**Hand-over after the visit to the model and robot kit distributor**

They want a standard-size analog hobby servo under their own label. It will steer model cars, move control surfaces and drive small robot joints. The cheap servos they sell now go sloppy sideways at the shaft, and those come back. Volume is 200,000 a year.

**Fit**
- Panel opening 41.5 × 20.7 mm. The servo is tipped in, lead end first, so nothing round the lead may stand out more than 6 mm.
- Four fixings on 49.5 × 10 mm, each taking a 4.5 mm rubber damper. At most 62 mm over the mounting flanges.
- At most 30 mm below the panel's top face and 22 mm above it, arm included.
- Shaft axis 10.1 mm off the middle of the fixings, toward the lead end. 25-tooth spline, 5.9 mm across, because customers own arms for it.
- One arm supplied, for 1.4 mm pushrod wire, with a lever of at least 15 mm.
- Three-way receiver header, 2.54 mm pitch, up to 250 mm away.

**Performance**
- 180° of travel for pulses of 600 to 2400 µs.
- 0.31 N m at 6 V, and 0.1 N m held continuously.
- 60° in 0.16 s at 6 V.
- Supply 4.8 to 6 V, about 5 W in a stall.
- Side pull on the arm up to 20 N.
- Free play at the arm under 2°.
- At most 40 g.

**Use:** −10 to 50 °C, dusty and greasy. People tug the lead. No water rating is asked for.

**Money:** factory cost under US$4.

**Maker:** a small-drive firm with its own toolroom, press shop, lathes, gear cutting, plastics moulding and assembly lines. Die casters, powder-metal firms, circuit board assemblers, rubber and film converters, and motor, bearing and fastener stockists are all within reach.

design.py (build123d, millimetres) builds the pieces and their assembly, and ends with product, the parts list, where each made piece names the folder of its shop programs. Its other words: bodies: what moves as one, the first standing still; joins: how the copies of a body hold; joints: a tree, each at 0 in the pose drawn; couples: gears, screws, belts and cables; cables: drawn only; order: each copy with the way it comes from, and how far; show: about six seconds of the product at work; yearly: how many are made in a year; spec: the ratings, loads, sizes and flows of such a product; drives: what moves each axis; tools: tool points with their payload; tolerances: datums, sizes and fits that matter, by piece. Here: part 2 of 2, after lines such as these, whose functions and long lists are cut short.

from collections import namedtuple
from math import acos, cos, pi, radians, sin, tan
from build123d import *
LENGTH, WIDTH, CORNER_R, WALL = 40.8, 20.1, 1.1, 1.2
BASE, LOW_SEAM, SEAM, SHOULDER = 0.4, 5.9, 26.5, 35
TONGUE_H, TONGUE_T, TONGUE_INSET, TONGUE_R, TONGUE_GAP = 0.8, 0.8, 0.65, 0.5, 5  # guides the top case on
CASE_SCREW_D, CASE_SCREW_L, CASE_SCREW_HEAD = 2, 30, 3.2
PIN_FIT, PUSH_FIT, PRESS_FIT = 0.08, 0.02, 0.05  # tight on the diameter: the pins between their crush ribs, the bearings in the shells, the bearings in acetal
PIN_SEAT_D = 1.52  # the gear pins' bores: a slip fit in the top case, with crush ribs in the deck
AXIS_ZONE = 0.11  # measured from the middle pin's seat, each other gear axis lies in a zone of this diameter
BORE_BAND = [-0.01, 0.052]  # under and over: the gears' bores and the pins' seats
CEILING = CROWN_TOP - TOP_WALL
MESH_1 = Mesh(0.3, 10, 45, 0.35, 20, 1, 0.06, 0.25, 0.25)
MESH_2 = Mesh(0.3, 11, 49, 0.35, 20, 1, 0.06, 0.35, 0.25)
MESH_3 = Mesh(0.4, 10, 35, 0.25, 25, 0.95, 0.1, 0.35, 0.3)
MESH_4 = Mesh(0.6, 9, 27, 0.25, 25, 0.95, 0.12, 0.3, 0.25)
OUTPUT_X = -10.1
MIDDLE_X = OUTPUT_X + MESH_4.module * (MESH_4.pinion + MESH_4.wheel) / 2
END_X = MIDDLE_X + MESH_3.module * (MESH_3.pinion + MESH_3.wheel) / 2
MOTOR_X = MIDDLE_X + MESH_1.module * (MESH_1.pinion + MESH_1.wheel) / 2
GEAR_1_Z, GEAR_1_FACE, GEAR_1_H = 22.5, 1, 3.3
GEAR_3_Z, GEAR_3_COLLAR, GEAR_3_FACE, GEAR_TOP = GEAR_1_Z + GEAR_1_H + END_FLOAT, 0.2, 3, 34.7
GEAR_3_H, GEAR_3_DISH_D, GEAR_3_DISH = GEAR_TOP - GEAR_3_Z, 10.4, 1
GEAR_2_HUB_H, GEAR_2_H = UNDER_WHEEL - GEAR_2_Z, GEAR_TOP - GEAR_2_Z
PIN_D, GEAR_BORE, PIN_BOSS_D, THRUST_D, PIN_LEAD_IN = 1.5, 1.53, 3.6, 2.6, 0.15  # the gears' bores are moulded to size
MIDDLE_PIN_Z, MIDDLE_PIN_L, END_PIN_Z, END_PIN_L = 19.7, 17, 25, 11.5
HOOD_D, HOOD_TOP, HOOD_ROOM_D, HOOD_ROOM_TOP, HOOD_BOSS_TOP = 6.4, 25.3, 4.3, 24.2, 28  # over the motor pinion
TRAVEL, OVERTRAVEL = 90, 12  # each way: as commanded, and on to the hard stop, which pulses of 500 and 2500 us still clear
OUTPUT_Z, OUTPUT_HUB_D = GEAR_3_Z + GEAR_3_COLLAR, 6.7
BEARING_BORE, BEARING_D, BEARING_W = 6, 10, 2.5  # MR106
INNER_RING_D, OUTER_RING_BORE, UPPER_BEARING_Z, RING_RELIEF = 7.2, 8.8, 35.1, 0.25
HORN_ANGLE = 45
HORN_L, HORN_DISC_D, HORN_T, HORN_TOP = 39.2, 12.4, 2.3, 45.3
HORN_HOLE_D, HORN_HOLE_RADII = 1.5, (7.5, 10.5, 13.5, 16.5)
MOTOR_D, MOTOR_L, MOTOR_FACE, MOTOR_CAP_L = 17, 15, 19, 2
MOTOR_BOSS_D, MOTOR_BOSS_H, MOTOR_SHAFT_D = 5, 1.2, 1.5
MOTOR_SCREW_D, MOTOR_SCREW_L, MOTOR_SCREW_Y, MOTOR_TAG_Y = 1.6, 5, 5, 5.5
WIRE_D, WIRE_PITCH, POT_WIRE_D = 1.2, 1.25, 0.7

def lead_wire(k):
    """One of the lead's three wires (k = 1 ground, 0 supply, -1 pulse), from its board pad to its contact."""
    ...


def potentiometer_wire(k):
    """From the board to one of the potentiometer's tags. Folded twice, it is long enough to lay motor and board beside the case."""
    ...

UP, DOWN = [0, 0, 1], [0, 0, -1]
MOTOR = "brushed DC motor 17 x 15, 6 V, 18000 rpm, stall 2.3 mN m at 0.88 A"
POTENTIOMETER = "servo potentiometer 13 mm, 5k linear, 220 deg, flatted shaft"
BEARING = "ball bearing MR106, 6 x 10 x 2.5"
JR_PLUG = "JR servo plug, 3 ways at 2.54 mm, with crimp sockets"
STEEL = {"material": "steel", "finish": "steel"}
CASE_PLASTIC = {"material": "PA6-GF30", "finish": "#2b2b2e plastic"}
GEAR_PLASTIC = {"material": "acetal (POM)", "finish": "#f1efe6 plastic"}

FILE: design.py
product = {
    "name": "Standard analog hobby servo",
    "yearly": 200000,
    "pieces": {
        "Top case": {"folder": "top_case", **CASE_PLASTIC},
        "Middle case": {"folder": "middle_case", **CASE_PLASTIC},
        "Bottom cover": {"folder": "bottom_cover", **CASE_PLASTIC},
        "First gear": {"folder": "first_gear", **GEAR_PLASTIC},
        "Second gear": {"folder": "second_gear", **GEAR_PLASTIC},
        "Third gear": {"folder": "third_gear", **GEAR_PLASTIC},
        "Output gear": {"folder": "output_gear", **GEAR_PLASTIC},
        "Motor pinion": {"folder": "motor_pinion", "material": "brass C360", "finish": "brass"},
        "Horn": {"folder": "horn", "material": "acetal (POM)", "finish": "#2b2b2e plastic"},
        "Grommet": {"folder": "grommet", "material": "rubber NBR", "finish": "black rubber"},
        "Label": {"folder": "label", "material": "PET", "finish": "#d0d0d4 plastic"},  # metallised and self-adhesive
        "Control board": {"folder": "control_board", "material": "FR4", "finish": "green plastic"},
        "Motor": {"bought": MOTOR, "material": "steel", "finish": "zinc steel", "grams": 10.3,
                  "threads": [{"male": False, "d": MOTOR_SCREW_D, "pitch": 0.35, "from": [0, y, 0], "to": [0, y, -3]} for y in (-MOTOR_SCREW_Y, MOTOR_SCREW_Y)]},
        "Motor shaft": {"bought": MOTOR, **STEEL, "grams": 0.3},
        "Potentiometer": {"bought": POTENTIOMETER, "material": "plastic", "finish": "#3d6b4a plastic", "grams": 1.2},
        "Potentiometer shaft": {"bought": POTENTIOMETER, "material": "brass", "finish": "brass", "grams": 0.7},
        "Inner ring": {"bought": BEARING, **STEEL, "grams": 0.2},
        "Outer ring": {"bought": BEARING, **STEEL, "grams": 0.4},
        "Middle pin": {"bought": "hardened and ground steel pin 1.5 x 17", **STEEL, "grams": 0.24},
        "End pin": {"bought": "hardened and ground steel pin 1.5 x 11.5", **STEEL, "grams": 0.16},
        "Case screw": {"bought": "thread-forming screw for plastics 2 x 30, small pan head", "material": "steel", "finish": "blackened steel", "grams": 0.7,
                       "threads": [{"male": True, "d": CASE_SCREW_D, "pitch": -0.6, "from": [0, 0, 8 - CASE_SCREW_L], "to": [0, 0, -CASE_SCREW_L]}]},
        "Motor screw": {"bought": "ISO7045 M1.6x5"},  # fitted with thread lock
        "Horn screw": {"bought": "TAPPING 2.6x8", "finish": "blackened steel"},
        "Plug housing": {"bought": JR_PLUG, "material": "plastic", "finish": "#2b2b2e plastic", "grams": 0.25},
        "Plug contact": {"bought": JR_PLUG, "material": "phosphor bronze", "finish": "nickel", "grams": 0.07},
    },
    "bodies": {
        "case": ["Middle case-1"],
        "output": ["Output gear-1", "Horn-1", "Horn screw-1", "Outer ring-1", "Inner ring-2", "Potentiometer shaft-1"],
        "third gear": ["Third gear-1"],
        "second gear": ["Second gear-1"],
        "first gear": ["First gear-1"],
        "rotor": ["Motor shaft-1", "Motor pinion-1"],
    },
    # The bearings' standing rings and the horn are push fits, held by the shells and the horn screw. Teeth and pins are greased.
    "joins": [
        ["Motor pinion-1", "Motor shaft-1", "press"],
        ["Outer ring-1", "Output gear-1", "press"],
        ["Inner ring-2", "Output gear-1", "press"],
        ["Middle pin-1", "Middle case-1", "press"],  # both pins between crush ribs
        ["End pin-1", "Middle case-1", "press"],
        ["Potentiometer-1", "Middle case-1", "snap"],
        ["Control board-1", "Motor-1", "solder"],
        ["Label-1", "Top case-1", "glue"],
    ],
    # The output's range is the controller's; the lug meets its ribs in the top case 12 deg beyond each end.
    "joints": [
        {"name": "output", "type": "hinge", "on": "case", "moves": "output", "at": [OUTPUT_X, 0, UPPER_BEARING_Z], "axis": UP, "range": [-TRAVEL, TRAVEL]},
        {"name": "third gear", "type": "hinge", "on": "case", "moves": "third gear", "at": [MIDDLE_X, 0, GEAR_3_Z], "axis": UP},
        {"name": "second gear", "type": "hinge", "on": "case", "moves": "second gear", "at": [END_X, 0, HOOD_BOSS_TOP], "axis": UP},
        {"name": "first gear", "type": "hinge", "on": "case", "moves": "first gear", "at": [MIDDLE_X, 0, GEAR_1_Z], "axis": UP},
        {"name": "rotor", "type": "hinge", "on": "case", "moves": "rotor", "at": [MOTOR_X, 0, MOTOR_FACE], "axis": UP},
    ],
    "couples": [
        {"follows": "third gear", "drive": "output", "ratio": -MESH_4.wheel / MESH_4.pinion, "between": ["Third gear-1", "Output gear-1"]},
        {"follows": "second gear", "drive": "third gear", "ratio": -MESH_3.wheel / MESH_3.pinion, "between": ["Second gear-1", "Third gear-1"]},
        {"follows": "first gear", "drive": "second gear", "ratio": -MESH_2.wheel / MESH_2.pinion, "between": ["First gear-1", "Second gear-1"]},
        {"follows": "rotor", "drive": "first gear", "ratio": -MESH_1.wheel / MESH_1.pinion, "between": ["Motor pinion-1", "First gear-1"]},
    ],
    "drives": [{"joint": "output", "by": ["Motor-1", "Motor shaft-1"], "rated": 0.1, "peak": 0.31, "speed": 375, "brake": False}],
    "tools": [{"on": "Horn-1", "at": [OUTPUT_X + HORN_HOLE_RADII[-1] * cos(radians(HORN_ANGLE)), HORN_HOLE_RADII[-1] * sin(radians(HORN_ANGLE)), HORN_TOP], "payload_kg": 0.6}],
    # Supply rail: 4.8 to 6 V from the receiver, 0.2 A running and 0.85 A stalled, by the red and brown wires (26 AWG) to J1.
    # Reference rail: 3.3 V, 2 mA, from the regulator U3 to the amplifier (U1, U2) and the potentiometer.
    # Command: a pulse of 600 to 2400 us each 20 ms, 3 to 6 V high, by the orange wire to J1 and U1.
    # Motor: driven by the MOSFET bridge Q6 to Q9 (4 A), 1.5 A for a moment when it reverses; its tags are soldered straight into the board.
    # Potentiometer: three 30 AWG wires; its wiper goes to U2.
    # No brake and no stop button: the bridge switches off when the pulses stop.
    "cables": [
        *[{"d": WIRE_D, "finish": finish, "through": lead_wire(k)} for k, finish in ((1, "#6b3230 plastic"), (0, "#d0282c plastic"), (-1, "#e0742a plastic"))],
        *[{"d": POT_WIRE_D, "finish": finish, "through": potentiometer_wire(k)} for k, finish in enumerate(("green plastic", "yellow plastic", "red plastic"))],
    ],
    "order": [
        {"put": ["Middle case-1"]},
        {"put": ["Middle pin-1", "End pin-1"], "from": UP, "travel": 10},
        {"put": ["Potentiometer-1", "Potentiometer shaft-1"], "from": DOWN, "travel": 32},
        {"group": "drive unit", "steps": [
            {"put": ["Motor-1", "Motor shaft-1"]},
            {"put": ["Motor pinion-1"], "from": UP, "travel": 6},
            {"put": ["Control board-1"], "from": DOWN, "travel": 6}]},
        {"put": ["@drive unit"], "from": DOWN, "travel": 25},
        {"put": ["Grommet-1"], "from": DOWN, "travel": 6},  # threaded on the lead before that is soldered to the board
        {"put": ["Motor screw-1", "Motor screw-2"], "from": UP, "travel": 12},
        {"put": ["First gear-1"], "from": UP, "travel": 16},
        {"put": ["Second gear-1"], "from": UP, "travel": 15},
        {"group": "output shaft", "steps": [
            {"put": ["Output gear-1"]},
            {"put": ["Inner ring-1", "Outer ring-1"], "from": DOWN, "travel": 5}]},
        {"put": ["@output shaft"], "from": UP, "travel": 12},
        {"put": ["Third gear-1"], "from": UP, "travel": 16},
        {"put": ["Inner ring-2", "Outer ring-2"], "from": UP, "travel": 10},
        {"put": ["Top case-1"], "from": UP, "travel": 18},  # then span and neutral are trimmed from below
        {"put": ["Bottom cover-1"], "from": DOWN, "travel": 8},
        {"put": ["Case screw-1", "Case screw-2", "Case screw-3", "Case screw-4"], "from": DOWN, "travel": 34},
        {"put": ["Label-1"], "from": UP, "travel": 6},
        {"put": ["Horn-1"], "from": UP, "travel": 6},
        {"put": ["Horn screw-1"], "from": UP, "travel": 12},
        {"put": ["Plug housing-1", "Plug contact-1", "Plug contact-2", "Plug contact-3"], "from": [0, -1, 0], "travel": 10},  # comes crimped on the lead
    ],
    "show": [
        {"move": {"output": TRAVEL}, "seconds": 1},
        {"move": {"output": -TRAVEL}, "seconds": 1.8},
        {"move": {"output": -TRAVEL / 3}, "seconds": 0.7},
        {"move": {"output": TRAVEL / 3}, "seconds": 0.7},
        {"move": {"output": TRAVEL}, "seconds": 0.7},
        {"move": {"output": 0}, "seconds": 1},
    ],
    # The gears' centre distances: each shell is measured from its seam and the middle pin's seat.
    "tolerances": {
        "Middle case": {"datums": [[0, WIDTH / 2 - TONGUE_INSET, SEAM], [MIDDLE_X, PIN_SEAT_D / 2, MIDDLE_PIN_Z + 1], [OUTPUT_X, (BEARING_BORE + PUSH_FIT) / 2, OUTPUT_Z + 1]],
                        "features": [{"at": [MIDDLE_X, 0, MIDDLE_PIN_Z + 1], "d": PIN_SEAT_D, "size": BORE_BAND},
                                     {"at": [END_X, 0, END_PIN_Z + 1], "d": PIN_SEAT_D, "size": BORE_BAND, "position": AXIS_ZONE},
                                     {"at": [MOTOR_X, 0, MOTOR_FACE + 1], "d": MOTOR_BOSS_D, "position": AXIS_ZONE},
                                     {"at": [OUTPUT_X, 0, OUTPUT_Z + 1], "d": BEARING_BORE + PUSH_FIT, "position": AXIS_ZONE}]},
        "Top case": {"datums": [[0, WIDTH / 2 - TONGUE_INSET, SEAM], [MIDDLE_X, PIN_SEAT_D / 2, SHOULDER], [OUTPUT_X, (BEARING_D - PUSH_FIT) / 2, CEILING]],
                     "features": [{"at": [MIDDLE_X, 0, CEILING], "d": PIN_SEAT_D, "size": BORE_BAND},
                                  {"at": [END_X, 0, CEILING], "d": PIN_SEAT_D, "size": BORE_BAND, "position": AXIS_ZONE},
                                  {"at": [OUTPUT_X, 0, CEILING], "d": BEARING_D - PUSH_FIT, "position": AXIS_ZONE}]},
        **{gear: {"features": [{"at": [0, 0, height - 2], "d": GEAR_BORE, "size": BORE_BAND}]}
           for gear, height in (("First gear", GEAR_1_H), ("Second gear", GEAR_2_H), ("Third gear", GEAR_3_H))},
    },
    "spec": {"grams": 36, "volts": 6, "watts": 5, "loads": [{"joint": "output", "newton_metres": 0.31}]},
}
